# Collaborative picking arm

**Who and why**
- Small workshops move parts between bins by hand. They want a six-axis collaborative arm with a parallel gripper and a camera, ready to work beside people.
- Dealers install and repair it. A dealer must exchange a failed joint on site in half a day.

**Work**
- 10 kg at the tool face, at 1,300 mm reach from the shoulder axis.
- Repeatability ±0.1 mm.
- Top speed at least 100°/s at base and shoulder, 150°/s at the elbow, 200°/s at the wrist.
- Travel each way at least 140° at the elbow and 300° elsewhere, with the camera connected.
- The gripper holds parts up to 1.5 kg and 20 mm across, also when power fails. It reaches 80 mm into a bin.

**Safety and surroundings**
- Feels contact anywhere along the arm; can be guided by hand.
- After a stop, motors dead and arm held within 1 s.
- Arm to IP54, 5 to 40 °C.

**Must fit**
- Tool face ISO 9409-1-50-4-M6.
- Our stand: four M8 threads on 200 × 90 mm, and two 6 mm pins at (45, 93) and (−45, −93) mm from the centre.
- Our controller: one cable with 48 V DC, 450 W on average, two stop lines and a CAN bus.

**Limits**
- At most 45 kg complete, so that two people can lift it.
- 500 a year.
- Parts and labour at most €14,000, for a dealer price near €25,000.
- We are a machining and assembly shop. All tooling together may cost €150,000, and joints are built by hand by a few fitters.

The designer's answer:

# From the brief to the arm

## What the stretched arm asks

The worst case is the arm held level with 10 kg at the tool face. The load alone gives 10 × 9.81 × 1.3 = 128 N m at the shoulder (J2) and 10 × 9.81 × 0.68 = 67 N m at the elbow (J3). I estimate that links, gripper and camera add 140 to 155 N m at J2. Mass far out costs torque at every joint before it, so the joints get smaller toward the hand.

## Choices that set the layout

| Question | Taken | Alternative | Why it loses |
|---|---|---|---|
| Gear | strain wave | two-stage planetary, 3 arcmin of play | 1,300 × 0.00087 = 1.1 mm at the tool, against ±0.1 mm |
| Feeling contact | torque sensor in each joint | motor current | gear losses of 2.95 × 120 × 0.2 = 71 N m hide 54 N at the tool |
| Elbow | links side by side | links in one plane | folded 140°, links about 98 mm wide overlap out to 49 / sin 20° = 143 mm from J3, and the drive needs a fork round it |
| Upper arm | tube 100 mm across | 60 mm, same 6 mm wall | 10 kg bends it about five times as far: 1.5 instead of 0.3 mm at the tool |
| Camera cables | outside | through the joints | with the 4.5 mm bus bundle they fill the 9 mm wrist bore and can't twist |

The upper arm runs 191 mm beside the base axis and the elbow steps back, which leaves the wrist 34.5 mm beside that axis. Upper arm 621, forearm 558 and wrist 121 mm make 1,300 mm.

## One joint in three sizes

The cost limit rules out six separate designs. One hollow module in three sizes serves all six axes.

| | J1, J2 | J3 | J4 to J6 |
|---|---|---|---|
| Gear | size 32, 120:1 | size 25, 100:1 | size 17, 100:1 |
| Motor | 2.95 N m, 2,500 rpm | 1.55 N m, 3,150 rpm | 0.45 N m, 3,900 rpm |
| Continuous / peak at the joint | 281 / 346 N m | 124 / 163 N m | 36 / 50 N m |
| Motor speed over ratio | 125°/s | 189°/s | 234°/s |
| Brake at the joint / gear's repeated limit | 456 / 459 N m | 180 / 204 N m | 60 / 70 N m |

Continuous torque is motor torque × ratio × 0.8, or the gear's mean limit if that is less. Size 17 can't serve the elbow: 36 N m is less than the load's 67 N m.

Each output hub runs in one crossed roller bearing, which also takes the tilting moment when another axis brakes. Eight M8 screws clamp the large gear's cup. At 25 kN each on a 20 mm radius they need a friction of 456 / (8 × 25 × 20) = 0.114, too close to that of oily steel, so a diamond-coated shim goes between.

The torque sensor is a spool between gear ring and housing. Its 1 mm waist sees 346,000 / (2π × 43.5²) = 29 MPa at peak: easily read by gauges, and far from yield in 7075.

## Heat and water

Gear and motor heat would upset the gauges, so soft filler leads it from the sensor's rim into the housing. On J1 to J3 an aluminium bridge carries the drive board's heat to the casting; on J4 to J6 a flat plate spreads it. Lip seals close the turning seams, foam gaskets the caps and an O-ring the tool flange.

## A hand for bins

One gear motor turns a pinion between two racks. It gives 1 N m / 6 mm / 2 = 83 N per rack; after guide friction I expect about 50 N at the pads. Its spring-applied brake keeps the grip without power. Each jaw moves 12 mm. The camera and a 180 mm ring light sit beside the gripper, and the fingertips stand 90 mm below the light.

## Wires that turn with the arm

Power and CAN pass through the hollow arm in seven sections, from the base socket to the first drive board and on from board to board. The wires lie loose, so that each can twist.

The camera cables run in a conduit over elbow and forearm. Fixed slack would hang out and catch, so the conduit's end rides on a slider in a guide tube and gives up to 320 mm. The return spring's rate is 80,000 × 1.6⁴ / (8 × 25.4³ × 44) = 0.09 N/mm, which gives 3 N at home and 32 N drawn out.

## Pieces for 500 arms a year

| Pieces | Material | Process and what it asks |
|---|---|---|
| Base, six housings, forearm | A356 | sand cast, housings and forearm on cores, machined; walls of about 4 mm and up |
| Caps, tube collars, camera hood | PC-ABS | moulded; about 3 mm walls (hood 2 mm), draft |
| Upper arm tube | 6063-T6 | extruded, sawn, ends bored |
| Output hubs, rotor shafts | C45 | turned; seats ground |
| Output flanges, torque sensors | 7075-T6 | turned, drilled; sensors notched for the link screws |
| Bearing cases, motor flanges, stator supports | 6061-T6 | turned; notched for the link screws |
| Heat bridges, tail plates | 1050-H14 | laser cut, bored for the tail bearing; bridges bent |
| Tool body, flange, adapter | 6061-T6 | turned, drilled; flats milled on body and flange |
| Gripper body, fingers | 7075-T6 | milled |
| Gripper jaws | C45 | milled, hardened, ground |
| Camera bracket | 5052-H32 | laser cut, bent |
| Conduit slider | acetal | turned |

Eight die-casting tools, each for 500 castings a year, would break the tooling limit at some €30,000 apiece; sand patterns cost far less. Gears, motors, brakes, bearings, encoder rings, camera and light are bought.

## Building it, and changing a joint

Each joint is built, wired, run in and calibrated in its own housing on the bench. The finished joints are then joined from the base outward. The link screws lie outside the drive, and a long hex key reaches them through notches from under the cap, with the joint turned so that screws and notches line up. To change a joint, the dealer takes off the caps or collars beside it, unplugs the bus, frees the camera cables where they cross it and undoes the screws on both sides of it. No drive is opened. A failed joint's brake stays shut, and the arm beyond drops once brake or screws let go, so every spare joint is to come with a prop to set under the arm and a 48 V lead that frees the brake; both still have to be designed.

## Check against the brief

- **Reach:** met, 1,300 mm; an upper arm of 620 mm would miss it by 1 mm.
- **10 kg stretched out:** to be tested. J2 needs 128 + 140 to 155 = 268 to 283 N m, about its continuous 281 N m. A load centred 100 mm beyond the face adds another 10 N m, for which only peak torque is left. If the weighed links bring J2 above 281 N m, they must get lighter, or J2 needs a stronger motor and gear.
- **Repeatability, contact sensing:** to be tested.
- **Speed:** met, 120, 180 and 225°/s.
- **Travel:** missed with the camera connected: the cables' way from the upper arm over J2 and J1 to the cabinet is not laid out. The joints themselves turn far enough, ±160° at the elbow and ±360° elsewhere. An elbow at 160° would kink the conduit with J4 near a full turn, and would bring J5 within 558 × sin 20° = 191 mm of the upper arm's line, where the wrist touches the conduit guide. So the controller holds the elbow to ±140°, which leaves 558 × sin 40° = 359 mm, and J4 to ±300°. Whether the conduit still kinks at these limits has to be tried. Steady work near the ends of J5 and J6 wears their cable loops, which need a life test before release. The stand keeps J2 from swinging the arm right under the base, and with J5 folded fully back the gripper strikes the forearm, so neither can turn 300° each way. With the elbow fully back the hand still strikes shoulder or base if the wrist bends inward. The controller itself must also bar all poses where parts meet or the conduit kinks, and stop while a hand still fits between the parts; this isn't in the model yet. The cables' way needs slack for 300° each way at J1 and for as far as the stand lets J2 turn. The model below doesn't have this way yet; it and the conduit's trial hold up the release. Question to the buyer: may J2 and J5 turn only as far as stand and forearm leave room for a hand?
- **Grip:** 24 mm opening, met. Two pads at 50 N and a friction of 0.5 hold 50 N against a 15 N part; to be tested, also with the power cut.
- **Bin depth:** met, 90 mm.
- **Hand guiding:** to be tested; the torque sensors and four buttons on the last cap provide for it.
- **Stop:** the stop lines open after 0.5 s at most; brake closing is to be tested.
- **IP54, 5 to 40 °C:** to be tested, at 5 °C with the gears' grease stiff. The tool board's converter runs hottest. The gripper's guideways are open and need a dry room.
- **Tool face, stand:** met; four M6 threads on a 50 mm circle with a 63 mm pilot, and in the plate M8 clearance holes on 200 × 90 mm and 6 mm pin holes at (45, 93) and (−45, −93) mm.
- **Controller:** open. Question to the buyer: can it feed motors and electronics separately with 48 V, the motors with 30 A for 1.5 s, and may camera and light have their own cables to the cabinet? If not, the arm's wiring must change.
- **450 W average:** to be tested. J2 alone can draw more, but half a turn lasts only 180 / 120 = 1.5 s.
- **Mass:** not shown yet. 38 kg budgeted; I estimate up to 41 kg from the pieces, too near 45 kg for an estimate, so they have to be weighed.
- **Joint exchange in half a day:** to be tested.
- **Cost, tooling:** not costed; the shared joint module and the sand castings serve them. Parts and labour have to be priced against €14,000, moulds and patterns against €150,000, and the fitters' hours worked out for 6 × 500 = 3,000 joints a year.

One more item of the wiring stays open: the CAN pair in the short J6 bore twists hard over a full turn and needs a life test.

design.py (build123d, millimetres) builds the pieces and their assembly, and ends with product, the parts list, where each made piece names the folder of its shop programs. Its other words: bodies: what moves as one, the first standing still; joins: how the copies of a body hold; joints: a tree, each at 0 in the pose drawn; stops: copies that meet at the end of a range; couples: gears, screws, belts and cables; springs: their two ends; order: each copy with the way it comes from, and how far; show: about six seconds of the product at work; stands: false if it is held, hung or bolted down; mounted: what a wall, door or bench holds; yearly: how many are made in a year; spec: the ratings, loads, sizes and flows of such a product; drives: what moves each axis; tools: tool points with their payload; unit: two parts of one bought reducer or screw; harnesses: wires and cables with their ends, holds and runs, cut to length. Part 1 of 5:

FILE: design.py
"""Six-axis collaborative arm, 10 kg at 1300 mm, with parallel gripper, camera and conduit."""

import functools
import math
from collections import defaultdict, namedtuple
from types import SimpleNamespace

from build123d import *


# ---------------------------------------------------------------- axes and pose
PLATE_T = 15  # mounting plate
SHOULDER_HEIGHT = 152.5  # foot to J2
UPPER_ARM = 621  # J2 to J3
FOREARM = 558  # J3 to J5
WRIST = 121  # J5 to the tool face
ARM_OFFSET = 191  # upper arm beside J1
WRIST_OFFSET = 34.5  # J4 and J6 beside J1
FOOT_ANGLE, SHOULDER_ANGLE, ELBOW_ANGLE = 25, 42, 47
WRIST_ANGLE = 180 - SHOULDER_ANGLE - ELBOW_ANGLE  # the tool hangs plumb
SEAM = 1  # gap between two links
GEAR_EFFICIENCY = 0.8

# ---------------------------------------------------------------- fits and screws
# Metric screws are grade 12.9 and go in with medium thread locker.
PILOT_PLAY = 0.04  # off the shaft of each pilot
GLUE_PLAY = 0.05  # bonded seats
FINE_PLAY = 0.01  # IT6 pilots that centre the gear
SEAT_GRIP = 0.012  # k5 and N6 seats of pressed bearing rings
TAIL_GRIP = 0.006  # js5 seat of the light tail bearing
RING_NIP = 0.08  # the roller bearing's inner ring stands proud of its seat by more than the sizes scatter; the screws dish its clamp ring onto the hub, below yield
CASE_GAP = 0.15  # stays open between bearing case and torque sensor, so that their screws always clamp the outer ring
LIP_GRIP = 0.2  # rubber seals, free, against their shafts and seats
LEAD_IN = 0.5  # chamfer on turned edges
PITCH = {2: 0.4, 2.5: 0.45, 3: 0.5, 4: 0.7, 5: 0.8, 6: 1, 8: 1.25}
TAP_DRILL = {2: 1.6, 2.5: 2.05, 3: 2.5, 4: 3.3, 5: 4.2, 6: 5, 8: 6.8}
CLEARANCE = {2: 2.4, 2.5: 2.9, 3: 3.4, 4: 4.5, 5: 5.5, 6: 6.6, 8: 9}
HEAD = {2: 3.8, 2.5: 4.5, 3: 5.5, 4: 7, 5: 8.5, 6: 10, 8: 13}  # ISO 4762
KEY = {2: 1.5, 2.5: 2, 3: 2.5, 4: 3, 5: 4, 6: 5, 8: 6}
COUNTERSINK = 2.24  # ISO 10642: head over thread
DRILL_POINT = 0.3  # 118 degrees: height over diameter
SCREW_LENGTHS = (5, 6, 8, 10, 12, 16, 20, 25, 30, 35, 40, 45, 50)

# ---------------------------------------------------------------- joint modules
HUB_SPIGOT = 3  # depth of the output hub in its flange, the base or the tool body
HUB_SCREWS, RING_SCREWS, CAM_SCREWS, RETAINER_SCREWS, SUPPORT_SCREWS, POSTS = 12, 16, 4, 6, 4, 3
WAY_PLAY = 0.2  # round the head of a link screw on its way down the pod
SHIM_T = 0.15  # diamond-coated friction shim between hub and flexspline
LIP = 2  # depth of the pilots between sensor, gear ring, motor flange and stator support
SHAFT_SEAL_W, TUBE_SEAL_W, FRONT_BEARING_W = 4, 3, 7
TUBE_LEAD_IN = (0.2, 1)  # taper that leads the cable tube into its seal
TUBE_STOP = 1  # shoulders that the cable tube ends on, in the hub and in the encoder carrier
BUSH_PLAY = 0.2  # of the edge bushes in the cable tube
RETAINER_T = 2  # plate over the front bearing's outer ring
SLEEVE_WALL, SLEEVE_END_PLAY = 1.5, 0.2  # hardened land of the shaft seal; it stays clear of the wave generator, which seats on the shaft
FLANGE_T = 12.5  # motor flange
WAVE_WASHER_T, WAVE_WASHER_FREE, WAVE_STRIP = 1, 1.5, 0.4  # fitted and free height, strip
AIR_GAP, MAGNET_OVERHANG = 0.6, 2
BOARD_T = 1.6
BRIDGE_POST, BRIDGE_T, BOARD_SPACER, SPACER_D, BOARD_SCREW_L = 6, 4, 4, 5, 14  # from the reading board up to the drive board
LEG_BEND, LEG_GAP, PAD_CUTTER = 4, 1, 12  # inner radius of a heat bridge's legs, their filled gap to the housing, and the cutter that mills it
BRIDGE_ROW, THERMAL_PAD, THERMAL_PAD_X = 21, (58, 12), 1  # the large drive board's row of transistors, and the pad under it
SMALL_BRIDGE_ROW, SMALL_THERMAL_PAD = 20.5, (28, 8)  # the same on the small one
READER_T, READER_AIR = 0.9, 0.4  # encoder chip, and its gap to the ring
READ_GAP = READER_T + READER_AIR
TRACK_T, TRACK_HUB, TRACK_SEAT = 2, 3, 0.8  # disc of an encoder ring, the output ring's hub, and the flange that it lies on
POLE_W, TRACK_STEP = 1.28, 3.6  # pole of the master track; the nonius track lies a step further in
LEAD_HOLE, LEAD_ANGLE = 8, 120  # the motor's leads leave the stator support here
BOARD_TURN = LEAD_ANGLE - 90  # a board's y axis points at the motor's leads


class Joint(SimpleNamespace):
    """One size of joint module. z runs from the housing's mouth toward the cap, x toward the neck.
    Torques in N m: gear_rated is the gear's figure at 2000 rpm, gear_mean and gear_peak are its limits of mean and repeated load, peak is the controller's limit.
    The motor gives motor_torque at motor_amps up to motor_rpm; at the axis's top speed its back-EMF is 41 V of the 48."""

    def __init__(self, **sizes):
        super().__init__(**sizes)
        self.rated = min(self.gear_mean, round(self.motor_torque * self.ratio * GEAR_EFFICIENCY))
        self.waist_d = self.sensor_bore + 2 * self.waist_wall
        self.sleeve_d = self.journal + 2 * SLEEVE_WALL
        self.z_link = -SEAM - self.link_t
        self.z_hub = -SEAM - HUB_SPIGOT
        self.z_bearing = self.seal_w + 1.5
        self.z_clamp = self.z_bearing + self.bearing_w
        self.z_shoulder = self.z_clamp + LIP + self.sensor_flange  # the cartridge seats here in the housing
        self.z_cup = self.z_ring - self.cup_depth
        self.z_pocket = round(self.z_cup - 2.4 * self.boss_m)  # the hub is hollow up to the flexspline's threads
        self.z_collar = self.z_ring + LIP  # the sensor's rim and the housing's heat collar end here
        self.z_waist = self.z_shoulder + self.waist_length / 2
        self.z_flange = self.z_ring + self.ring_w
        self.z_shaft = self.z_flange - 0.3 - LIP
        self.z_support = self.z_flange + FLANGE_T
        self.z_stack = self.z_support + self.coil_gap + self.coil_end
        self.z_end_wall = self.z_stack + self.stack + self.coil_end + 1.5
        self.z_leads = self.z_stack + self.stack + self.coil_end - LEAD_HOLE / 2 + 1.5
        self.z_brake = self.z_end_wall + self.rear_bearing[2] + WAVE_WASHER_T + 2
        self.z_reader = self.z_brake + self.post
        self.z_track = self.z_reader - READ_GAP
        self.z_output_track = self.z_reader + BOARD_T + READ_GAP
        self.z_bridge = self.z_reader + BOARD_T + BRIDGE_POST
        self.z_driver = self.z_bridge + BRIDGE_T + BOARD_SPACER


# The motor end is the same on J1 to J3.
BIG_END = dict(end="large", tube_d=16, tube_wall=1, tube_seal_od=22, shaft_bore=18, journal=35, shaft_seal_od=45, front_bearing_od=47, cam_pcd=28,
               retainer_d=62, retainer_bore=43, retainer_pcd=54, retainer_m=2.5,
               rear_bearing=(25, 37, 7), brake_shaft=24, flats=22, shaft_end=21, brake_d=70, brake_t=18, brake_pcd=61,
               post=25, post_pcd=80, track_d=56, track_bore=22, tail_bearing=(20, 27, 4), pole_pairs=64, reader_d=88, driver_d=92, board_hole=16, brake_watts=9)
SMALL_END = dict(end="small", tube_d=10, tube_wall=0.5, tube_seal_od=14, shaft_bore=11, journal=25, shaft_seal_od=35, front_bearing_od=37, cam_pcd=19,
                 retainer_d=48, retainer_bore=33.5, retainer_pcd=41.5, retainer_m=2,
                 rear_bearing=(17, 26, 5), brake_shaft=16, flats=14, shaft_end=13.5, brake_d=42, brake_t=14, brake_pcd=34,
                 post=20, post_pcd=50, track_d=30, track_bore=13.5, tail_bearing=(12, 18, 4), pole_pairs=32, reader_d=58, driver_d=68, board_hole=10, brake_watts=5)
SIZE_32 = Joint(size=32, ratio=120, gear_rated=178, gear_mean=281, gear_peak=459, peak=346, motor_torque=2.95, motor_amps=18, motor_rpm=2500, brake="large", brake_torque=3.8,
                link_d=140, link_t=12, link_pcd=130, link_m=4, way_w=8, land=90, seal_od=110, seal_w=8, bearing_bore=80, bearing_od=120, bearing_w=16, roller_pcd=99, roller=6.1,
                cartridge_d=138, case_pcd=128, case_m=4, case_screws=18, hub_pcd=66, hub_m=6, hub_pocket=50, dowel=5, clamp_t=5, clamp_pcd=72, clamp_m=4, clamp_screws=12, bush_t=4,
                sensor_flange=8.5, sensor_bore=86, waist_wall=1, waist_length=12, sensor_rim=116, leg_x=64, leg_w=30, leg_h=15,
                z_ring=60, ring_d=110, ring_w=14, ring_pcd=100, gear_m=5, teeth_pcd=81.28, cup_depth=23.8, boss_d=52, boss_t=6.8, boss_bore=26, boss_pcd=40, boss_screws=8, boss_m=8,
                support_d=125, support_pcd=117, support_m=4, stator_d=100, stack=19, coil_gap=1, coil_end=6, stator_bore=75, rotor_bore=62, stator_rim=2.5, slots=24, poles=28, **BIG_END)
SIZE_25 = Joint(size=25, ratio=100, gear_rated=87, gear_mean=140, gear_peak=204, peak=163, motor_torque=1.55, motor_amps=12, motor_rpm=3150, brake="elbow", brake_torque=1.8,
                link_d=110, link_t=10, link_pcd=100, link_m=4, way_w=8, land=68, seal_od=82, seal_w=7, bearing_bore=60, bearing_od=90, bearing_w=13, roller_pcd=74.2, roller=4.9,
                cartridge_d=108, case_pcd=98, case_m=4, case_screws=12, hub_pcd=50, hub_m=5, hub_pocket=36, dowel=4, clamp_t=4, clamp_pcd=54, clamp_m=3, clamp_screws=12, bush_t=3,
                sensor_flange=6.5, sensor_bore=66, waist_wall=1, waist_length=11.5, sensor_rim=89, leg_x=54, leg_w=24, leg_h=13,
                z_ring=52, ring_d=85, ring_w=10, ring_pcd=75, gear_m=4, teeth_pcd=63.5, cup_depth=21.8, boss_d=40, boss_t=5.3, boss_bore=20, boss_pcd=30, boss_screws=8, boss_m=6,
                support_d=105, support_pcd=98, support_m=3, stator_d=85, stack=14, coil_gap=1, coil_end=5.5, stator_bore=63, rotor_bore=51, stator_rim=2.2, slots=18, poles=20, **BIG_END)
SIZE_17 = Joint(size=17, ratio=100, gear_rated=31, gear_mean=51, gear_peak=70, peak=50, motor_torque=0.45, motor_amps=4.4, motor_rpm=3900, brake="small", brake_torque=0.6,
                link_d=82, link_t=8, link_pcd=74, link_m=3, way_w=6, land=48, seal_od=58, seal_w=5, bearing_bore=40, bearing_od=65, bearing_w=10, roller_pcd=52, roller=3.8,
                cartridge_d=80, case_pcd=72, case_m=3, case_screws=8, hub_pcd=34, hub_m=3, hub_pocket=24, dowel=3, clamp_t=3, clamp_pcd=34, clamp_m=3, clamp_screws=12, bush_t=3,
                sensor_flange=5.5, sensor_bore=46, waist_wall=0.8, waist_length=11, sensor_rim=64,
                z_ring=44, ring_d=60, ring_w=6.5, ring_pcd=54, gear_m=3, teeth_pcd=43.18, cup_depth=21.4, boss_d=27.2, boss_t=3.6, boss_bore=12, boss_pcd=19, boss_screws=6, boss_m=5,
                support_d=72, support_pcd=65, support_m=3, stator_d=50, stack=14, coil_gap=3, coil_end=4, stator_bore=35, rotor_bore=26, stator_rim=1.6, slots=18, poles=20, **SMALL_END)

# ---------------------------------------------------------------- pods
# A pod is a barrel about z: radius at the mouth, at the crease and at the top. Its cap parts on a plane through z = seam that rises by slant toward the neck.
# The neck runs along x at height z_neck; its rows are (x, half width, half height, fullness), the first at its end face.
# A neck that takes an output flange has its threads turned by clock, so that in the rest pose every link screw lies under its way
Pod = namedtuple("Pod", "joint mouth radius top crease length wall seam slant z_neck neck clock", defaults=[None])
SHOULDER_BARREL = dict(joint=SIZE_32, mouth=75, radius=79.5, top=50, crease=34, length=208, wall=4.5, seam=140, slant=18, z_neck=82)
WRIST_BARREL = dict(joint=SIZE_17, mouth=46, radius=51.5, top=30, crease=22, length=170, wall=4, seam=99, slant=17)
POD_1 = Pod(**SHOULDER_BARREL, neck=((108, 75, 75, 2), (68, 77, 71, 2.25), (28, 80, 66, 2.8)), clock=SHOULDER_ANGLE)
POD_2 = Pod(**SHOULDER_BARREL, neck=((113, 60, 60, 2), (65, 74, 65, 2.3), (16, 83, 68, 3)))
POD_3 = Pod(SIZE_25, 60, 65, 39, 28, 192, 4, 122, 17, 70, ((88, 60, 60, 2), (50, 65, 59, 2.15), (12, 69.5, 54, 2.3)))
POD_4 = Pod(SIZE_17, 48, 55, 29, 32, 174, 4, 110, 28, 74, ((85.5, 60, 60, 2), (54, 56.5, 55, 2.25), (22, 55, 50, 2.8)), -ELBOW_ANGLE)
POD_5 = Pod(**WRIST_BARREL, z_neck=59, neck=((58, 45, 45, 2), (35, 51, 46, 2.3), (12, 54.5, 46, 3)))
POD_6 = Pod(**WRIST_BARREL, z_neck=60, neck=((75, 46, 46, 2), (50, 47.5, 47, 2.25), (24, 50, 47, 2.8)), clock=-WRIST_ANGLE)
PODS = (POD_1, POD_2, POD_3, POD_4, POD_5, POD_6)
SADDLE_EDGE, SADDLE_BLEND = 3, 5  # rounded step where a neck ends on its barrel
DRIVER_WAY = HEAD[SIZE_32.link_m] + 2 * WAY_PLAY  # scallops for the link screws in the rim of the shoulder housings
SEAT_T = 11  # ledge that the cartridge is screwed to
HEAT_COLLAR_T, HEAT_GAP = 4, 0.5  # collar on that ledge, and its filled gap to the sensor's rim
NOTCH_D = 12  # way of the sensor's lead through that ledge
SLIDE_W, SLIDE_DEPTH, SLIDE_INSET, SLIDE_SQUEEZE = 2.5, 1.5, 2.5, 0.4  # groove and lip of the seam seal in the mouth
MARK_D, MARK_DEPTH, MARK_L = 2.5, 0.4, 3  # notches on both sides of a seam, in line when the axis is at zero
CAP_WALL, CAP_EDGE = 3, 5
GASKET_T, GASKET_GAP, GASKET_W = 2, 1.35, 3  # closed-cell EPDM, squeezed by a third
CAP_SCREW_ANGLES, CAP_SCREW_DROP, CAP_SCREW_L = (55, 130, 230, 305), 7, 12
TAB_W, TAB_T, TAB_PLAY, TAB_TIP, TAB_LEAD_IN = 5, 5, 0.1, 4.5, 1.5  # the cap's screw tabs
PAD_W, PAD_DROP = 10, 6  # milled pads that the tabs bear on
TONGUE_W, TONGUE_FLARE, TONGUE_DEPTH, CROWN = 17, 13, 0.8, 9  # sunk crown and tongues of the caps
TONGUE_L = {"small": 44, "large": 32}
KEYS, KEY_D, KEY_PCD, KEYPAD_D, KEYPAD_T, KEY_SWITCH_H, KEYPAD_SQUEEZE = 4, 8, 23, 35, 1, 3.8, 0.6  # hand-guiding buttons
KEY_BOARD_D, KEY_POST_PCD, KEY_POST_L, KEY_PORT_R, KEY_PORT_ANGLE, KEY_SCREW_L = 48, 41, 5, 14, 180, 6

# ---------------------------------------------------------------- base
PLATE_L, PLATE_W, PLATE_CORNER = 224, 200, 10
STAND_BOLTS, STAND_PIN, STAND_PIN_D = (200, 90), (45, 93), 6  # outside the foot
BASE_HEIGHT = SHOULDER_HEIGHT - POD_1.z_neck - SEAM
FOOT_T, FOOT_R, EAR_R, FOOT_PCD, PIN_PCD, FOOT_SEAT = 15, 93, 17, 220, 172, 11
BASE_WALL, BASE_ROOF, BASE_DECK = 6, 8, 21
OUTLET_X, OUTLET_W, OUTLET_Z, OUTLET_BORE, OUTLET_SCREWS = 98, 44, 32, 20, 30
PLUG_H, PLUG_W, PLUG_L, PLUG_AT, PEG_D, PEG_AT, LATCH_T = 30, 27, 52, 14, 4, 14, 1
GLAND_AF, GLAND_L, GLAND_SEAT, SUPPLY_CABLE_D = 24, 20, 8, 13
FERRITE_D, FERRITE_L, FERRITE_AT, CABLE_DROOP = 30, 40, (14, 0, 160), 17

# ---------------------------------------------------------------- upper arm and forearm
TUBE_D, TUBE_WALL = 100, 6
TUBE_LENGTH = UPPER_ARM - POD_2.neck[0][0] - POD_3.neck[0][0]
TUBE_SEAT_D, TUBE_SEAT_L = 90, 31  # both ends are faced and bored
SPIGOT_D, SPIGOT_L, SPIGOT_BORE = TUBE_SEAT_D - PILOT_PLAY, TUBE_SEAT_L - 1, 72  # the screws draw the tube's wall onto the spigot
TUBE_SCREW_STEP, TUBE_SCREW_AT, TUBE_DOWEL = 18, 11, 4
COLLAR_L, COLLAR_R, COLLAR_TIP_R, COLLAR_WALL, COLLAR_SCREW_ANGLE, COLLAR_SEAT_R, COLLAR_GAP = 22, 60, 57.5, 3, 6, 58.2, 0.2
DOG_LEG = POD_6.neck[0][0] + SEAM + POD_5.z_neck  # the J5 neck beside J4
FOREARM_START, FOREARM_END = POD_4.z_neck + SEAM, FOREARM - POD_5.neck[0][0]
WAIST_R = 32
# Rows of the forearm: distance from J3, sideways shift, half width, half thickness.
FOREARM_ROWS = ((FOREARM_START, 0, 48, 48), (110, 0, 46, 46), (170, 0, 39, 39), (250, 0, WAIST_R, WAIST_R), (312, 0, WAIST_R, WAIST_R), (348, 18, 36, 29),
                (386, 62, 43, 27), (422, 107, 39, 27), (455, 130, 32, 28), (478, DOG_LEG, 35, 35), (FOREARM_END, DOG_LEG, 45, 45))
FOREARM_WALL, FOREARM_BORE = 4, 50
WRIST_PCD, WRIST_SCREWS, WRIST_SCREW_STEP, WRIST_FLANGE_T = 72, 8, 32, 5

# ---------------------------------------------------------------- tool end
TOOL_BODY_D, TOOL_BODY_L = 86, 46
TOOL_NECK, TOOL_WAY, TOOL_BORE, TOOL_DECK = 53, 12, 63, 15
LIGHT_RING_D, LIGHT_RING_T, BEZEL_T = 89, 7, 4
LIGHT_RING_BORE, BEZEL_LIP = 82, 1
TOOL_SHOULDER = BEZEL_T + LIGHT_RING_T
LAMP_BOARD_D, LAMP_PCD, LAMPS = 78, 65, 12  # lamps of each colour
LAMP_PORT_R, LAMP_PORT_ANGLE, LAMP_WAY_D, LAMP_WAY_END, LAMP_SOCKET_R = 32, 25, 10, 32, 26.5  # their lead's way to the tool board
TOOL_BOARD_D, TOOL_POST_PCD, TOOL_POST = 62, 45, 6
TOOL_PAD = (27, 14)  # thermal pad under the tool board's converter: a ring inside the hub's screws
TOOL_BUS_SPOT, TOOL_PORT_R, TOOL_PORT_ANGLES = (14, -12), 24, (135, 225)
SOCKET_ANGLES, SOCKET_Z, SOCKET_FLAT, SOCKET_FLAT_L = (135, 225), 33, 40.5, 23  # the flats run on over the flange's rim
FLANGE_RIM_T, FLANGE_EDGE, FLANGE_PCD, FLANGE_PAIR = 8, 3, 73, 12
FLANGE_PILOT_L, CORD, CORD_SEAT_W, CORD_SEAT_DEPTH = 3.5, 1, 1.35, 0.8  # pilot and O-ring of the flange
FLANGE_L = WRIST - POD_6.z_neck - SEAM - TOOL_BODY_L
ISO_PILOT, ISO_RECESS, ISO_PCD, ISO_DEPTH = 63, 31.5, 50, 6  # ISO 9409-1-50-4-M6

# ---------------------------------------------------------------- gripper; z runs from the tool face
BRACKET_T = 3
ADAPTER_D, ADAPTER_END, ADAPTER_BOSS_L = 68, 17, 12
GRIPPER_W, GRIPPER_T, GRIPPER_END, GRIPPER_CORNER = 42, 34, 113, 2
MOTOR_BORE, MOTOR_D, MOTOR_L, MOTOR_PILOT, MOTOR_PCD, MOTOR_SHAFT, SHAFT_FLAT = 24, 22, 54, 12, 18, 4, 1.5
GUIDE_DEPTH, GUIDE_INNER, GUIDE_OUTER, GUIDE_PLAY, PINION_ROOM = 10, 5.2, 14.5, 0.04, 23
GUIDE_FLOOR = GRIPPER_END - GUIDE_DEPTH
MOTOR_SEAT = GUIDE_FLOOR - 4
MODULE, PINION_TEETH, PINION_W, PINION_PLAY, BACKLASH, RACK_TEETH = 0.6, 20, 7, 0.03, 0.05, 19
PITCH_R = MODULE * PINION_TEETH / 2
STROKE, JAW_X, JAW_Y, JAW_SCREWS = 12, (-6, 6.5), (6.9, 13.5), (-2.5, 3.5)
RACK_L = GRIPPER_W  # flush with the body when shut
GRIP_TORQUE = 1  # N m: 83 N on each rack, of which the greased guides leave about 50 N at the pads
COVER_T, COVER_SCREW_X = 2.5, 16.5
FINGER_ROOT = GRIPPER_END + COVER_T + 0.5
FINGER_L, FINGER_T, FINGER_W, FINGER_X, FINGER_HEEL, FINGER_BEND = 98, 5, 12, 14, 14, 26
FINGER_TIP, FINGER_PAD_T, FINGER_GAP = 8, 1, 0.5  # rubber pad on the tip; room between the two feet
GRIPPER_SOCKET_Z = 38

# ---------------------------------------------------------------- camera and light
CAMERA_X, CAMERA_Z, CAMERA_SIDE, CAMERA_H, CAMERA_RIBS, CAMERA_RIB_PITCH = 125, 48, 40, 38, 5, 6  # z of its front face
CAMERA_SCREWS, CAMERA_SCREW_Z = (18, 24), 29
LENS_D, LENS_L, LENS_RING_D, LENS_RINGS = 28, 28, 32, (3, 10)
LIGHT_D, LIGHT_Z, LIGHT_H, LIGHT_BORE, LIGHT_SCREWS = 180, 81, 43, 44, (48, 110)
CAMERA_SOCKET_X, LIGHT_SOCKET_X, SOCKET_LEAN, SOCKET_L = 4, 66, 10, 6  # both M12 sockets lean away from the wrist
HOOD_L, HOOD_W, HOOD_BASE_D, HOOD_TOP_D, HOOD_H, HOOD_WALL, HOOD_SCREWS = 78, 58, 49, 40, 16, 2, 65
BRACKET_W, BRACKET_R, BRACKET_CORNER, TAB_END, BRACKET_FOOT_W = 82, 4, 4, 45, 18
CHEEK_TOP, CHEEK_FOOT, CHEEK_KNEE, CHEEK_ANKLE = (38, 86), (60, 158), 28, 64  # from and to in x; z where the struts begin and end
CHEEK_WINDOW = ((52, 30), (118, 62), (71, 62))
BLOCK_L, BLOCK_W, BLOCK_H, BLOCK_SCREWS, BLOCK_AT, BLOCK_TURN = 24, 32, 22, 21, (66, 0), 75  # cable clamp on the bracket

# ---------------------------------------------------------------- conduit
# The conduit's lower end rides on a slider in the guide tube. J3 and J4 draw out what they need of the reserve, and a spring takes it back. z runs up the arm from J2.
CONDUIT_D, CONDUIT_BORE, CONDUIT_ROOT, CABLE_BUNDLE = 39, 29, 36, 9  # corrugated: over the crests, inside, and in the grooves
GUIDE_TUBE_D, GUIDE_BORE, GUIDE_SPAN, GUIDE_OFFSET = 50, 47, (28, 500), 112
GUIDE_CAP_D, GUIDE_CAP_START, GUIDE_CAP_EDGE, GUIDE_OUTLET = 56, -4, 4, 28
TRUMPET_BORE, TRUMPET_SPIGOT, TRUMPET_R, TRUMPET_ANGLE, TRUMPET_WALL = 44, 10, 55, 24, 3
CONDUIT_SEAT = CONDUIT_D + 0.5
RESERVE, SLIDER_L, SLIDER_PLAY, SLIDER_PIN, SLIDER_GROOVE, SLIDER_MOUTH = 320, 70, 0.3, 46, (53, 58), 60
SLIDER_HOME = GUIDE_SPAN[1] - TRUMPET_SPIGOT - RESERVE - SLIDER_L
HOOK_PIN_D, HOOK_PIN_L, HOOK_OFFSET, ANCHOR_PIN = 4, 40, 7, 10  # the spring's hooks lie beside the cables
SPRING_D, SPRING_WIRE, SPRING_COILS, SPRING_FREE = 27, 1.6, 44, 100  # pulls with 3 N at home and 32 N drawn out
SPRING_SPAN = (ANCHOR_PIN + HOOK_PIN_D / 2, SLIDER_HOME + SLIDER_PIN - HOOK_PIN_D / 2)
HOLDER_L, HOLDER_W, HOLDER_TOP, HOLDER_RING_D, HOLDER_RING_L = 64, 66, 81, 60, 30
HOLDER_SCREWS, HOLDER_FLOOR = 36, 9  # two screws hold the ring, from under the block's saddle
ARM_STRAPS, FOREARM_STRAPS, STRAP_W, STRAP_T = (187, 477), (267, 299), 18, 2.5
STRAP_PAIR = [z - sum(FOREARM_STRAPS) / 2 for z in FOREARM_STRAPS]
CLAMP_HEIGHT, CLAMP_TILT, CLAMP_LEAN = 80, 30, 35
CLAMP_SWIVEL = -25  # aims the cables past the back of the wrist
WRIST_PAD, WRIST_CLIP_L = (40, 32), 16  # clip behind the J6 pod, level with J5
WRIST_CLIP_HEIGHT, WRIST_CLIP_ANGLE, WRIST_CLIP_TILT, WRIST_CLIP_SWIVEL = 90, 205, 25, 0


# ================================================================ shared features
UP = (Align.CENTER, Align.CENTER, Align.MIN)
DOWN = (Align.CENTER, Align.CENTER, Align.MAX)

# A turned shape begins at z = start; outside and inside are steps of (diameter, z at which the step ends).
Turned = namedtuple("Turned", "start outside inside")
# Like holes. Each place lies on a mouth, with z out of the material; thread is the tapped depth, sink a counterbore (diameter, depth), cone a countersink's diameter, fine a fine pitch.
Holes = namedtuple("Holes", "name places d depth thread sink reamed through cone pointed fine", defaults=(0, None, False, False, 0, False, 0))


def half_section(shape):
    """Outer and inner contour of a turned shape as (r, z), with a lead-in on every outside edge."""
    def corners(steps):
        starts = [shape.start] + [z for _, z in steps[:-1]]
        return [Vector(d / 2, z) for (d, end), begin in zip(steps, starts) for z in (begin, end)]

    outer, inner = corners(shape.outside), corners(shape.inside)
    loop, sides = outer + inner[::-1], ([], [])
    for k, p in enumerate(loop):
        come, go = p - loop[k - 1], loop[(k + 1) % len(loop)] - p
        edge = min(LEAD_IN, round(0.3 * min(come.length, go.length), 1))
        points = [p - come.normalized() * edge, p + go.normalized() * edge] if come.cross(go).Z > 0 and p.X > 0 else [p]
        sides[k >= len(outer)].extend((q.X, q.Y) for q in points)
    return sides[0], sides[1][::-1]


def section_of(points):
    """A closed half section in the XZ plane."""
    with BuildSketch(Plane.XZ) as section:
        with BuildLine():
            Polyline(*points, close=True)
        make_face()
    return section.sketch


def turn(shape):
    outer, inner = half_section(shape)
    revolve(section_of(outer + inner[::-1]), axis=Axis.Z)


def drill(*patterns):
    for holes in patterns:
        with Locations(*holes.places):
            if holes.sink:
                Cylinder(holes.sink[0] / 2, holes.sink[1], align=DOWN, rotation=(0, 0, 90), mode=Mode.SUBTRACT)
            if holes.cone:
                Cone(1, holes.cone / 2, holes.cone / 2 - 1, align=DOWN, rotation=(0, 0, 45), mode=Mode.SUBTRACT)
            if holes.pointed:
                with Locations((0, 0, -holes.depth)):
                    Cone(1, holes.d / 2, DRILL_POINT * (holes.d - 2), align=DOWN, mode=Mode.SUBTRACT)
            if holes.thread:
                Cylinder(holes.d / 2, holes.thread, align=DOWN, mode=Mode.SUBTRACT)
            if holes.depth > holes.thread:
                Cylinder((TAP_DRILL[holes.d] if holes.thread else holes.d) / 2, holes.depth, align=DOWN, mode=Mode.SUBTRACT)


def ring(outer, inner, z0, z1, mode=Mode.ADD):
    revolve(section_of([(inner / 2, z0), (outer / 2, z0), (outer / 2, z1), (inner / 2, z1)]), axis=Axis.Z, mode=mode)


def recess(face, diameter, depth=HUB_SPIGOT):
    """The seat of a hub or spigot, with its lead-in."""
    with Locations(face):
        Cylinder(diameter / 2, depth, align=DOWN, mode=Mode.SUBTRACT)
        Cone(diameter / 2, diameter / 2 + LEAD_IN, LEAD_IN, align=DOWN, mode=Mode.SUBTRACT)


def zero_mark(face, radius, angle):
    """Where the notch is plunged into the rim of a face, z outward."""
    return face * Rot(0, 0, angle) * Pos(radius - MARK_DEPTH + MARK_D / 2, 0, 0)


def notch(mark):
    with Locations(mark):
        Cylinder(MARK_D / 2, 2 * MARK_L, mode=Mode.SUBTRACT)


def spaced(count, first=0):
    return [first + 360 * k / count for k in range(count)]


def circle_of(pcd, angles, z, facing=1):
    """Places on a bolt circle that face up or down the axis."""
    return [Rot(0, 0, a) * Pos(pcd / 2, 0, z) * Rot(0 if facing > 0 else 180, 0, 0) for a in angles]


def round_about(r, angles, z):
    """Places that face away from the axis."""
    return [Rot(0, 0, a) * Pos(r, 0, z) * Rot(0, 90, 0) for a in angles]


def screw_length(m, grip, hold=1.5):
    """The shortest stock screw that passes grip and goes hold diameters into its thread."""
    return next(n for n in SCREW_LENGTHS if n >= grip + hold * m - 0.01)


def tapped(name, places, m, engaged):
    """Blind threads with run-out behind the screw's tip."""
    thread = math.ceil(2 * (engaged + 2 * PITCH[m])) / 2
    return Holes(name, places, m, math.ceil(2 * (thread + 2 * PITCH[m])) / 2, thread)


def tapped_through(name, places, m, depth):
    return Holes(name, places, m, depth, depth, through=True)


def passing(name, places, m, depth, sunk=0):
    """Clearance holes, counterbored for a cap screw if sunk is given."""
    return Holes(name, places, CLEARANCE[m], depth, sink=(HEAD[m] + 0.5 + 0.5 * (m > 5), sunk) if sunk else None, through=True)


def countersunk(name, places, m, depth, sunk=0):
    """Clearance holes for countersunk screws whose heads lie sunk under the places."""
    return Holes(name, places, CLEARANCE[m], depth, through=True, cone=round(COUNTERSINK * m + 2 * sunk, 2))


def relief(name, seats, places, length):
    """A drilled way for the countersink; the drill's point runs into the seat."""
    d = round(seats.cone + 2, 1)
    return Holes(name, [p * Pos(0, 0, length) for p in places], d, round(length - DRILL_POINT * (d - seats.cone) - 0.05, 2), pointed=True)


def oval(x, y, z, half_y, half_z, fullness=2):
    """A section across X; fullness 2 is an ellipse, 3 a rounded square."""
    def point(a):
        c, s = math.cos(a), math.sin(a)
        k = (abs(c) ** fullness + abs(s) ** fullness) ** (-1 / fullness)
        return (x, y + half_y * s * k, z - half_z * c * k)

    return Face(Wire([Edge.make_spline([Vector(point(math.radians(a))) for a in spaced(24)], periodic=True, parameters=list(range(25)))]))


def evenly(rows, count):
    """Rows at even steps, on curves that pass through the given ones without overshoot."""
    rates = [[(v - u) / (b[0] - a[0]) for u, v in zip(a, b)] for a, b in zip(rows, rows[1:])]
    slopes = [rates[0], *([2 * p * q / (p + q) if p * q > 0 else 0 for p, q in zip(a, b)] for a, b in zip(rates, rates[1:])), rates[-1]]
    out = []
    for i in range(count):
        x = rows[0][0] + (rows[-1][0] - rows[0][0]) * i / (count - 1)
        k = max(n for n in range(len(rows) - 1) if rows[n][0] <= x)
        h = rows[k + 1][0] - rows[k][0]
        t = (x - rows[k][0]) / h
        out.append([(1 + 2 * t) * (1 - t) ** 2 * a + t * (1 - t) ** 2 * h * p + t * t * (3 - 2 * t) * b + t * t * (t - 1) * h * q
                    for a, b, p, q in zip(rows[k], rows[k + 1], slopes[k], slopes[k + 1])])
    return out


def turned_piece(shape, holes=()):
    with BuildPart() as piece:
        turn(shape)
        drill(*holes)
    return piece.part


# ================================================================ joint module: made pieces
HUB_ANGLES, DOWEL_ANGLE, LINK_DOWEL_ANGLE = spaced(HUB_SCREWS, 180 / HUB_SCREWS), 90, 180
RING_ANGLES, CAM_ANGLES, SUPPORT_ANGLES = spaced(RING_SCREWS, 180 / RING_SCREWS), spaced(CAM_SCREWS, 45), spaced(SUPPORT_SCREWS, 45)
POST_ANGLES, BRAKE_ANGLES, KEEPER_ANGLES, RETAINER_ANGLES = spaced(POSTS, 60), spaced(POSTS, 30), spaced(2), spaced(RETAINER_SCREWS)


def case_angles(j):
    return spaced(j.case_screws, 180 / j.case_screws)


def link_angles(j):
    """The link screws lie between the cartridge's screws, clear of its keepers."""
    return [a for a in spaced(j.case_screws) if a not in KEEPER_ANGLES] if j.end == "large" else spaced(j.case_screws, 90 / j.case_screws)


def link_ways(j, z=0):
    """Middles of the notches through which the link screws and their long hex key pass a finished drive."""
    return circle_of(j.link_pcd + j.way_w - HEAD[j.link_m] - 2 * WAY_PLAY, link_angles(j), z)


def notched_piece(j, shape, holes):
    with BuildPart() as piece:
        turn(shape)
        drill(*holes)
        with BuildSketch(), Locations(*[way * Pos(j.way_w / 2, 0) for way in link_ways(j)]):
            SlotCenterToCenter(j.way_w, j.way_w)
        extrude(amount=j.z_brake, mode=Mode.SUBTRACT)
    return piece.part


def fastenings(j):
    """The screw rings of a module: thread, stock length, z under the heads, and how far they go into their threads."""
    def fixing(m, head, thread_mouth, hold=1.5):
        length = screw_length(m, abs(head - thread_mouth), hold)
        return SimpleNamespace(m=m, length=length, z=head, engaged=length - abs(head - thread_mouth))

    return SimpleNamespace(
        case=fixing(j.case_m, j.z_bearing - 2.5, j.z_shoulder),
        keeper=fixing(3, j.z_shoulder - 0.5 - screw_length(3, j.bearing_w + LIP + 3), j.z_clamp + LIP),
        link=fixing(j.link_m, -SEAM - j.link_m - 0.5, j.z_link),
        hub=fixing(j.hub_m, j.z_link, j.z_hub),
        clamp=fixing(j.clamp_m, j.z_clamp + j.clamp_t, j.z_clamp),
        cup=fixing(j.boss_m, j.z_cup + j.boss_t + j.bush_t, j.z_cup - SHIM_T, 1),
        ring=fixing(j.gear_m, j.z_ring + screw_length(j.gear_m, j.ring_w + 3) - 1.5 * j.gear_m, j.z_ring),
        cam=fixing(3, j.z_ring, j.z_shaft, 1.2),
        retainer=fixing(j.retainer_m, j.z_support + RETAINER_T, j.z_support, 2),
        support=fixing(j.support_m, j.z_support + j.support_m + 1, j.z_support),
        brake=fixing(3, j.z_brake + j.brake_t - 7, j.z_brake))


Bus = namedtuple("Bus", "nets gauge bundle")
Port = namedtuple("Port", "ref angle r nets")


def bus_nets(wires, plus="+48V"):
    """The two rows of a bus plug with that many wires for the motors' supply."""
    return (*[plus] * wires, "+48V_AUX", "STOP_A", "CAN_H", *["GND"] * (wires + 1), "STOP_B", "CAN_L")


# Nets by pin, AWG of the power wires, and the bundle's diameter: from the base to J3, on to J6, and on to the tool board.
ARM_BUS, WRIST_BUS, TOOL_BUS = Bus(bus_nets(4), 18, 6.5), Bus(bus_nets(2), 20, 4.5), Bus(("+48V_AUX", "GND", "CAN_H", "CAN_L"), 22, 2.5)


def inlet_bus(j):
    return ARM_BUS if j.end == "large" else WRIST_BUS


def ports(j):
    """The sockets of a drive board: angle from the neck, radius, and the nets by pin."""
    large, edge, nets = j.end == "large", j.driver_d / 2, inlet_bus(j).nets
    inner, outer = (20.7, 34.5) if large else (16.2, 27)
    rim = edge - 5 if large else edge - 4
    rows = dict(bore=(330, inner, nets), side=(258, outer, nets),
                motor=(LEAD_ANGLE, edge - 9, ("U", "V", "W", "NTC", "U", "V", "W", "GND")) if large else (LEAD_ANGLE, edge - 4.8, ("NTC", "U", "V", "W", "GND")),
                brake=(345, rim, ("STOP_B", "BRAKE")), sensor=(34, rim, ("+3V3", "GND", "TORQUE_A", "TORQUE_B")),
                reader=(210, rim + 0.5, ("+5V", "GND", "SCK", "MISO", "MOSI", "CS_MOTOR", "CS_OUTPUT")))
    if large:
        rows["wrist"] = (258, inner, bus_nets(2, "+48V_WRIST"))
    else:
        rows["keys"] = (10, rim - 2, ("+3V3", "GND", "KEY1", "KEY2", "KEY3", "KEY4"))
    return {name: Port(f"J{k}", *row) for k, (name, row) in enumerate(rows.items(), 1)}


def hub_seat_holes(j, face, deck):
    """Screw and dowel holes of a deck that takes the output hub; face lies on it, z toward the hub."""
    floor = lambda angles: [face * p for p in circle_of(j.hub_pcd, angles, -HUB_SPIGOT)]
    return [passing("hub screws", floor(HUB_ANGLES), j.hub_m, deck - HUB_SPIGOT), Holes("hub dowel", floor([DOWEL_ANGLE]), j.dowel + 0.02, j.dowel + 0.5, reamed=True)]


def link_seat_holes(j, face):
    """Threads and dowel hole by which a link takes the output flange; face lies on the link's end, z outward."""
    floor = lambda angles: [face * p for p in circle_of(j.link_pcd, angles, -j.link_t)]
    return [tapped("link threads", floor(link_angles(j)), j.link_m, fastenings(j).link.engaged), Holes("link dowel", floor([LINK_DOWEL_ANGLE]), j.link_m, j.link_m + 1, reamed=True)]


def link_deck(j):
    """Depth and bore of the cast ring that holds those threads."""
    return j.link_t + link_seat_holes(j, Pos())[0].depth + 2.5, j.link_pcd - 3 * j.link_m


def output_flange(j):
    """Screwed to the hub on the bench. It lies sunk in the next link, and the link screws in its rim are reached from under the joint's own cap."""
    head = fastenings(j).link.z
    shape = Turned(j.z_link, [(j.link_d - 2 * PILOT_PLAY, head), (j.link_pcd - HEAD[j.link_m] - 1, -SEAM)], [(j.hub_pocket, j.z_hub), (j.land, -SEAM)])
    return shape, [*hub_seat_holes(j, Pos(0, 0, -SEAM), j.link_t), passing("link screws", circle_of(j.link_pcd, link_angles(j), head), j.link_m, head - j.z_link),
                   Holes("link dowel", circle_of(j.link_pcd, [LINK_DOWEL_ANGLE], j.z_link, -1), j.link_m + 0.02, j.link_m - 0.5, reamed=True)]


def output_hub(j):
    """The seal's land, the seat of the roller bearing's inner ring and the flexspline's spigot, all ground in one holding."""
    seat, face, end, fix = j.z_clamp - RING_NIP, j.z_cup - SHIM_T, j.z_cup + j.boss_t + LIP, fastenings(j)
    shape = Turned(j.z_hub, [(j.land - 2 * PILOT_PLAY, j.z_bearing), (j.bearing_bore + SEAT_GRIP, seat), (j.boss_d - PILOT_PLAY, face), (j.boss_bore - FINE_PLAY, end)],
                   [(j.hub_pocket, j.z_pocket), (j.tube_d - 2 * j.tube_wall, j.z_pocket + TUBE_STOP), (j.tube_d, end)])
    return shape, [tapped("hub threads", circle_of(j.hub_pcd, HUB_ANGLES, j.z_hub, -1), j.hub_m, fix.hub.engaged),
                   Holes("hub dowel", circle_of(j.hub_pcd, [DOWEL_ANGLE], j.z_hub, -1), j.dowel, j.dowel + 1, reamed=True),
                   tapped("clamp ring threads", circle_of(j.clamp_pcd, spaced(j.clamp_screws), seat), j.clamp_m, fix.clamp.engaged),
                   tapped("flexspline threads", circle_of(j.boss_pcd, spaced(j.boss_screws), face), j.boss_m, fix.cup.engaged)]


def clamp_ring(j):
    """Clamps the bearing's inner ring with screws of its own, and comes to lie on the hub."""
    top = j.z_clamp + j.clamp_t
    return Turned(j.z_clamp, [(j.land, top)], [(j.boss_d + 0.2, top)]), [passing("clamp screws", circle_of(j.clamp_pcd, spaced(j.clamp_screws), top), j.clamp_m, j.clamp_t)]


def bearing_case(j):
    """Holds the roller bearing's outer ring and the output seal, which is changed from outside; two keeper screws close the cartridge on the bench."""
    end, fix = j.z_clamp + LIP - CASE_GAP, fastenings(j)
    shape = Turned(0, [(j.cartridge_d - 2 * PILOT_PLAY, end)], [(j.seal_od, j.seal_w), (j.seal_od - 3, j.z_bearing), (j.bearing_od + FINE_PLAY, end)])
    return shape, [passing("housing screws", circle_of(j.case_pcd, case_angles(j), 0, -1), j.case_m, end, fix.case.z),
                   passing("keeper screws", circle_of(j.case_pcd, KEEPER_ANGLES, 0, -1), 3, end, fix.keeper.z)]


def torque_sensor(j):
    """A spool between housing and gear ring. Its waist is a closed, thin torsion tube: grease inside, gauges outside."""
    front, rear = j.z_clamp + LIP, j.z_shoulder + j.waist_length
    shape = Turned(j.z_clamp, [(j.bearing_od, front), (j.cartridge_d - 0.4, j.z_shoulder), (j.waist_d, rear), (j.sensor_rim, j.z_collar)],
                   [(round(j.roller_pcd) + 4, j.z_clamp + j.clamp_t + 0.5), (j.sensor_bore, j.z_ring), (j.ring_d, j.z_collar)])
    return shape, [passing("housing screws", circle_of(j.case_pcd, case_angles(j), front, -1), j.case_m, j.sensor_flange),
                   tapped_through("keeper threads", circle_of(j.case_pcd, KEEPER_ANGLES, front, -1), 3, j.sensor_flange),
                   tapped("gear ring threads", circle_of(j.ring_pcd, RING_ANGLES, j.z_ring), j.gear_m, fastenings(j).ring.engaged)]


def cup_bush(j):
    """Sits on the hub's spigot and takes the heads of the flexspline's screws."""
    top = j.z_cup + j.boss_t + j.bush_t
    shape = Turned(top - j.bush_t, [(j.boss_d + 2, top)], [(j.boss_bore + 0.1, top)])
    return shape, [passing("flexspline screws", circle_of(j.boss_pcd, spaced(j.boss_screws), top), j.boss_m, j.bush_t)]


def motor_flange(j):
    """Sits on the gear ring; holds the shaft seal and the rotor's front bearing."""
    top = j.z_support + LIP
    shape = Turned(j.z_flange - LIP, [(j.support_d + 4, top)],
                   [(j.ring_d, j.z_flange), (j.sensor_bore, j.z_flange + 1), (j.shaft_seal_od, j.z_support - FRONT_BEARING_W), (j.front_bearing_od - SEAT_GRIP, j.z_support), (j.support_d, top)])
    return shape, [passing("gear ring screws", circle_of(j.ring_pcd, RING_ANGLES, j.z_support), j.gear_m, FLANGE_T, j.z_support - fastenings(j).ring.z),
                   tapped("stator support threads", circle_of(j.support_pcd, SUPPORT_ANGLES, j.z_support), j.support_m, fastenings(j).support.engaged),
                   tapped("retainer threads", circle_of(j.retainer_pcd, RETAINER_ANGLES, j.z_support), j.retainer_m, fastenings(j).retainer.engaged)]


def retainer_outline(j):
    with BuildSketch() as outline:
        Circle(j.retainer_d / 2)
        Circle(j.retainer_bore / 2, mode=Mode.SUBTRACT)
    return outline.sketch


def retainer_holes(j):
    return [countersunk("retainer screws", circle_of(j.retainer_pcd, RETAINER_ANGLES, RETAINER_T), j.retainer_m, RETAINER_T)]


def bearing_retainer(j):
    """Shuts the front bearing in its seat, so that this bearing takes the wave generator's thrust both ways; the rear one floats."""
    with BuildPart() as plate:
        extrude(retainer_outline(j), amount=RETAINER_T)
        drill(*retainer_holes(j))
    return plate.part


def seal_sleeve(j):
    """The shaft seal's land, 60 HRC and plunge ground. Pressed on, it holds the front bearing's inner ring against the shaft's shoulder, and the wave generator backs it up."""
    end = j.z_support - FRONT_BEARING_W - j.z_shaft - LIP
    return Turned(SLEEVE_END_PLAY, [(j.sleeve_d, end)], [(j.journal, end)]), []


def stator_support(j):
    """A cup for the stator; its end wall holds the rear bearing, the brake and the board posts."""
    fix = fastenings(j)
    shape = Turned(j.z_support, [(j.support_d - 2 * PILOT_PLAY, fix.support.z), (j.stator_d + 6, j.z_brake)],
                   [(j.stator_d + GLUE_PLAY, j.z_stack + j.stack), (j.stator_d - j.stator_rim, j.z_end_wall), (j.rear_bearing[1], j.z_brake - 2), (j.rear_bearing[1] - 5, j.z_brake)])
    return shape, [passing("flange screws", circle_of(j.support_pcd, SUPPORT_ANGLES, j.z_support, -1), j.support_m, fix.support.z - j.z_support),
                   tapped_through("brake threads", circle_of(j.brake_pcd, BRAKE_ANGLES, j.z_brake), 3, j.z_brake - j.z_end_wall),
                   tapped("post threads", circle_of(j.post_pcd, POST_ANGLES, j.z_brake), 3, 6),
                   Holes("lead hole", round_about(j.stator_d / 2 + 3, [LEAD_ANGLE], j.z_leads), LEAD_HOLE, 6, through=True)]

def rotor_shaft(j):
    """Hollow: wave generator, front bearing, magnet ring, rear bearing, brake disc and encoder ring in turn. A seal in its nose runs on the cable tube."""
    end = j.z_track - 0.5
    shape = Turned(j.z_shaft, [(j.journal + SEAT_GRIP, j.z_support), (j.journal + 3, j.z_support + RETAINER_T + 1), (j.rotor_bore + 4, j.z_stack - MAGNET_OVERHANG),
                               (j.rotor_bore - GLUE_PLAY, j.z_stack + j.stack), (j.rear_bearing[0] + 2.5, j.z_end_wall), (j.rear_bearing[0] + SEAT_GRIP, j.z_end_wall + j.rear_bearing[2]),
                               (j.brake_shaft, j.z_brake + j.brake_t - 1), (j.shaft_end - GLUE_PLAY, end)], [(j.tube_seal_od, j.z_shaft + TUBE_SEAL_W + LEAD_IN), (j.shaft_bore, end)])
    return shape, [tapped("wave generator threads", circle_of(j.cam_pcd, CAM_ANGLES, j.z_shaft, -1), 3, fastenings(j).cam.engaged)]


def flats_start(j):
    return j.z_brake + j.brake_t - 8


def rotor_shaft_piece(j):
    shape, holes = rotor_shaft(j)
    with BuildPart() as shaft:
        turn(shape)
        with Locations(*circle_of(j.flats - 2 * PILOT_PLAY, (90, 270), flats_start(j))):  # flats that drive the brake disc
            Box(5, j.brake_shaft, 8, align=(Align.MIN, Align.CENTER, Align.MIN), mode=Mode.SUBTRACT)
        drill(*holes)
    return shaft.part


def cable_tube_span(j):
    return j.z_pocket + TUBE_STOP, j.z_bridge + BRIDGE_T


def cable_tube_skin(j):
    """The ground outside as (r, z)."""
    (start, end), r = cable_tube_span(j), (j.tube_d - PILOT_PLAY) / 2
    return [(r, start), (r, end - TUBE_LEAD_IN[1]), (r - TUBE_LEAD_IN[0], end)]


def cable_tube(j):
    """Turns with the output, shields the wires from the rotor and carries the output encoder's ring. It is bonded into the hub on a centring mandrel.
    Hard chrome, 0.02 thick, brings it to size under the seal. Its length sets the ring's air gap, so both ends are ground, to 0.03."""
    with BuildPart() as tube:
        revolve(section_of(cable_tube_skin(j) + [(j.tube_d / 2 - j.tube_wall, z) for z in cable_tube_span(j)[::-1]]), axis=Axis.Z)
    return tube.part


def encoder_carrier(j):
    """Bonded over the cable tube, down to its stop. The output's encoder ring lies on its flange at z = 0, right beside the tail bearing on its end."""
    bearing = j.z_bridge - j.z_output_track
    end = bearing + BRIDGE_T + TUBE_STOP
    return Turned(-TRACK_SEAT, [(j.track_bore + 3, 0), (j.track_bore - 2 * FINE_PLAY, bearing), (j.tail_bearing[0] + TAIL_GRIP, end)],
                  [(j.tube_d, end - TUBE_STOP), (j.tube_d - 2 * j.tube_wall - BUSH_PLAY + GLUE_PLAY, end)]), []


def bridge_legs(pod):
    """Angle of each leg of a heat bridge, and the height of its foot, which lies just under the cap's seam. The wrist drives lose under 3 W, which their flat tail plate spreads."""
    j = pod.joint
    if j.end == "small":
        return []
    rise = math.tan(math.radians(pod.slant)) * (j.leg_x + LEG_GAP)
    return [(angle, math.floor(min(pod.seam + side * rise, j.z_bridge - LEG_BEND)) - j.leg_h) for angle, side in ((0, 1), (180, -1))]


def bridge_bore(j):
    """The tail bearing's outer ring floats in it."""
    return j.tail_bearing[1] + FINE_PLAY


def bridge_holes(j):
    return [passing("board screws", circle_of(j.post_pcd, POST_ANGLES, 0, -1), 3, BRIDGE_T)]


def bridge_plate(pod):
    """Lies between the two boards and holds the tail bearing. On J1 to J3 its two legs lead the drive board's heat to the casting."""
    j = pod.joint
    with BuildPart() as plate:
        Cylinder(j.reader_d / 2, BRIDGE_T, align=UP)
        if legs := bridge_legs(pod):
            (short, long), outer, inner = (foot - j.z_bridge for _, foot in legs), j.leg_x, j.leg_x - BRIDGE_T
            with BuildSketch(Plane.XZ) as arch:
                Polygon((outer, short), (outer, BRIDGE_T), (-outer, BRIDGE_T), (-outer, long), (-inner, long), (-inner, 0), (inner, 0), (inner, short), align=None)
                fillet(arch.vertices().group_by(Axis.Y)[-2], LEG_BEND)
                fillet(arch.vertices().group_by(Axis.Y)[-1], LEG_BEND + BRIDGE_T)
            extrude(amount=j.leg_w / 2, both=True)
        recess(Rot(180, 0, 0), bridge_bore(j), BRIDGE_T)
        drill(*bridge_holes(j))
    return plate.part


# ================================================================ pods: housings, caps, gaskets
def barrel_radius(pod, z, inset=0):
    """Radius of the barrel behind its crease, or of a surface that lies inset under it."""
    run, fall = pod.length - pod.crease, pod.radius - pod.top
    t = (z - pod.crease) / run
    return pod.radius - fall * t**4 - inset * math.hypot(1, 4 * fall * t**3 / run)


def barrel_section(pod, inset=0, start=0):
    """Half section of the whole pod, or of the room that begins at z = start and lies inset under its skin."""
    first, top = max(start, pod.crease), pod.length - inset
    side = [(barrel_radius(pod, z, inset), z) for z in (first + (top - first) * k / 10 for k in range(11))]
    with BuildSketch(Plane.XZ) as section:
        with BuildLine():
            Spline(*side)
            Polyline(side[-1], (0, top), (0, start), *([] if start else [(pod.mouth, 0)]), side[0])
        make_face()
        fillet(section.vertices().sort_by_distance(side[-1])[0], max(CAP_EDGE - inset, 1.5))
    return section.sketch


def seam_plane(pod):
    return Plane(Pos(0, 0, pod.seam) * Rot(0, -pod.slant, 0))


def seam_height(pod, angle):
    z = pod.seam
    for _ in range(8):
        z = pod.seam + math.tan(math.radians(pod.slant)) * barrel_radius(pod, z) * math.cos(math.radians(angle))
    return z


def neck_face(pod):
    """The neck's end: z outward, x toward the pod's mouth."""
    return Pos(pod.neck[0][0], 0, pod.z_neck) * Rot(0, 90, 0)


def link_face(pod):
    """The same, turned to the output flange that it takes."""
    return neck_face(pod) * Rot(0, 0, pod.clock)


def cap_screws(pod):
    """Angle and height of each cap screw, with the radii of its seat and of the pad that the cap's tab bears on."""
    spots = [(a, seam_height(pod, a)) for a in CAP_SCREW_ANGLES]
    pads = [round(barrel_radius(pod, z + 3, pod.wall) - 0.6, 1) for _, z in spots]
    return [SimpleNamespace(angle=a, z=round(z - CAP_SCREW_DROP), pad=pad, seat=round(barrel_radius(pod, z - CAP_SCREW_DROP) - 0.7, 1)) for (a, z), pad in zip(spots, pads)]


def pod_skin(pod):
    """Barrel and neck as one solid."""
    with BuildPart() as neck:
        loft([oval(x, 0, pod.z_neck, *sizes) for x, *sizes in pod.neck])
        fillet(neck.faces().sort_by(Axis.X)[0].edges(), SADDLE_EDGE)
    with BuildPart() as skin:
        revolve(barrel_section(pod), axis=Axis.Z)
        add(neck.part)
        fillet(skin.edges(Select.NEW), SADDLE_BLEND)
    return skin.part


def neck_end(pod):
    """Thickness of the wall that closes the neck, and the cored hole through it."""
    if pod in (POD_2, POD_3):
        return 7, SPIGOT_BORE
    if pod == POD_5:
        return 12, FOREARM_BORE
    return link_deck(driver_of(pod))


def driver_of(pod):
    """The joint whose output flange is screwed to this pod's neck."""
    return POD_2.joint if pod == POD_1 else PODS[PODS.index(pod) - 1].joint


def pod_room(pod, stock=0):
    """The cored hollow behind the cartridge's ledge; as cast, the pads have stock."""
    (x0, y0, z0, n0), (x1, y1, z1, n1), (x2, y2, z2, n2) = pod.neck
    (deck, hole), ledge, wall = neck_end(pod), pod.joint.z_shoulder + SEAT_T, pod.wall + 0.5
    inside = math.sqrt((barrel_radius(pod, pod.z_neck) - pod.wall) ** 2 - x2**2) - 3
    with BuildPart() as neck:
        loft([oval(x0, 0, pod.z_neck, y0 - wall, z0 - wall, n0), oval(x1, 0, pod.z_neck, y1 - wall, z1 - wall, n1), oval(x2, 0, pod.z_neck, inside, z2 - wall, n2)])
        split(bisect_by=Plane.YZ.offset(x0 - deck), keep=Keep.BOTTOM)
        with Locations(neck_face(pod) * Pos(0, 0, SPIGOT_L + 1)):
            Cylinder(hole / 2, SPIGOT_L + deck + 2, align=DOWN)
        Cylinder(pod.joint.cartridge_d / 2 + pod.wall + 1, ledge + 1, align=UP, mode=Mode.SUBTRACT)
    with BuildPart() as room:
        revolve(barrel_section(pod, pod.wall, ledge), axis=Axis.Z)
        fillet(room.edges().filter_by(GeomType.CIRCLE).sort_by(Axis.Z)[0], 3)
        add(neck.part)
        with Locations(*[Rot(0, 0, s.angle) * Pos(s.pad - stock, 0, s.z - PAD_DROP) for s in cap_screws(pod)]):  # pads for the cap's tabs
            Box(3 * pod.wall + stock, PAD_W, 24, align=(Align.MIN, Align.CENTER, Align.MIN), mode=Mode.SUBTRACT)
        for angle, foot in bridge_legs(pod):  # pads for the heat bridge
            with Locations(Rot(0, 0, angle) * Pos(pod.joint.leg_x + LEG_GAP - stock, 0, foot)):
                Box(pod.radius - pod.joint.leg_x - pod.wall + stock, pod.joint.leg_w, pod.joint.leg_h + 8, align=(Align.MIN, Align.CENTER, Align.MIN), mode=Mode.SUBTRACT)
        Cylinder(ledge_bore(pod.joint) / 2 + HEAT_COLLAR_T, pod.joint.z_collar, align=UP, mode=Mode.SUBTRACT)
    return room.part


def ledge_bore(j):
    return j.sensor_rim + 2 * HEAT_GAP


def mouth_holes(pod):
    j = pod.joint
    return [tapped("cartridge threads", circle_of(j.case_pcd, case_angles(j), j.z_shoulder, -1), j.case_m, fastenings(j).case.engaged),
            Holes("link screw ways", circle_of(j.link_pcd, link_angles(j), j.z_shoulder, -1), HEAD[j.link_m] + 2 * WAY_PLAY, j.z_collar - j.z_shoulder + 1, through=True)]


def driver_ways(pod):
    """Where the rim of the cap's opening overhangs a link screw."""
    j = pod.joint
    return circle_of(j.link_pcd, [a for a in link_angles(j) if barrel_radius(pod, seam_height(pod, a), pod.wall + 0.5) < (j.link_pcd + DRIVER_WAY) / 2], pod.seam)


def cap_screw_holes(pod):
    return [countersunk("cap screws", [round_about(s.seat + 2, [s.angle], s.z)[0] for s in cap_screws(pod)], 2.5, 10, 2)]


TUBE_ANGLES = [a for a in range(0, 360, TUBE_SCREW_STEP) if a % 180]  # the dowel and the collar's screws take the other two places
WRIST_ANGLES = [180 + (k - (WRIST_SCREWS - 1) / 2) * WRIST_SCREW_STEP for k in range(WRIST_SCREWS)]  # none lies behind the dog-leg


def neck_holes(pod):
    face = neck_face(pod)
    if pod in (POD_2, POD_3):
        return [tapped_through("tube threads", [face * p for p in round_about(SPIGOT_D / 2, [a + 90 for a in TUBE_ANGLES], TUBE_SCREW_AT)], 5, (SPIGOT_D - SPIGOT_BORE) / 2 + 0.5),
                Holes("tube dowel", [face * p for p in round_about(SPIGOT_D / 2, [270], TUBE_SCREW_AT)], TUBE_DOWEL, TUBE_DOWEL + 0.5, reamed=True)]
    if pod == POD_5:
        return [tapped("forearm threads", [face * p for p in circle_of(WRIST_PCD, WRIST_ANGLES, 0)], 4, 12 - WRIST_FLANGE_T)]
    return link_seat_holes(driver_of(pod), link_face(pod))


def neck_recess(pod):
    """Diameter and depth."""
    return (FOREARM_BORE + 10, HUB_SPIGOT) if pod == POD_5 else (driver_of(pod).link_d, driver_of(pod).link_t)


def housing_marks(pod):
    """The zero marks at the mouth and, where it meets a joint, at the neck."""
    return zero_mark(Rot(180, 0, 0), pod.mouth, 180), zero_mark(neck_face(pod), pod.neck[0][1], 0) if pod in (POD_1, POD_4, POD_6) else None
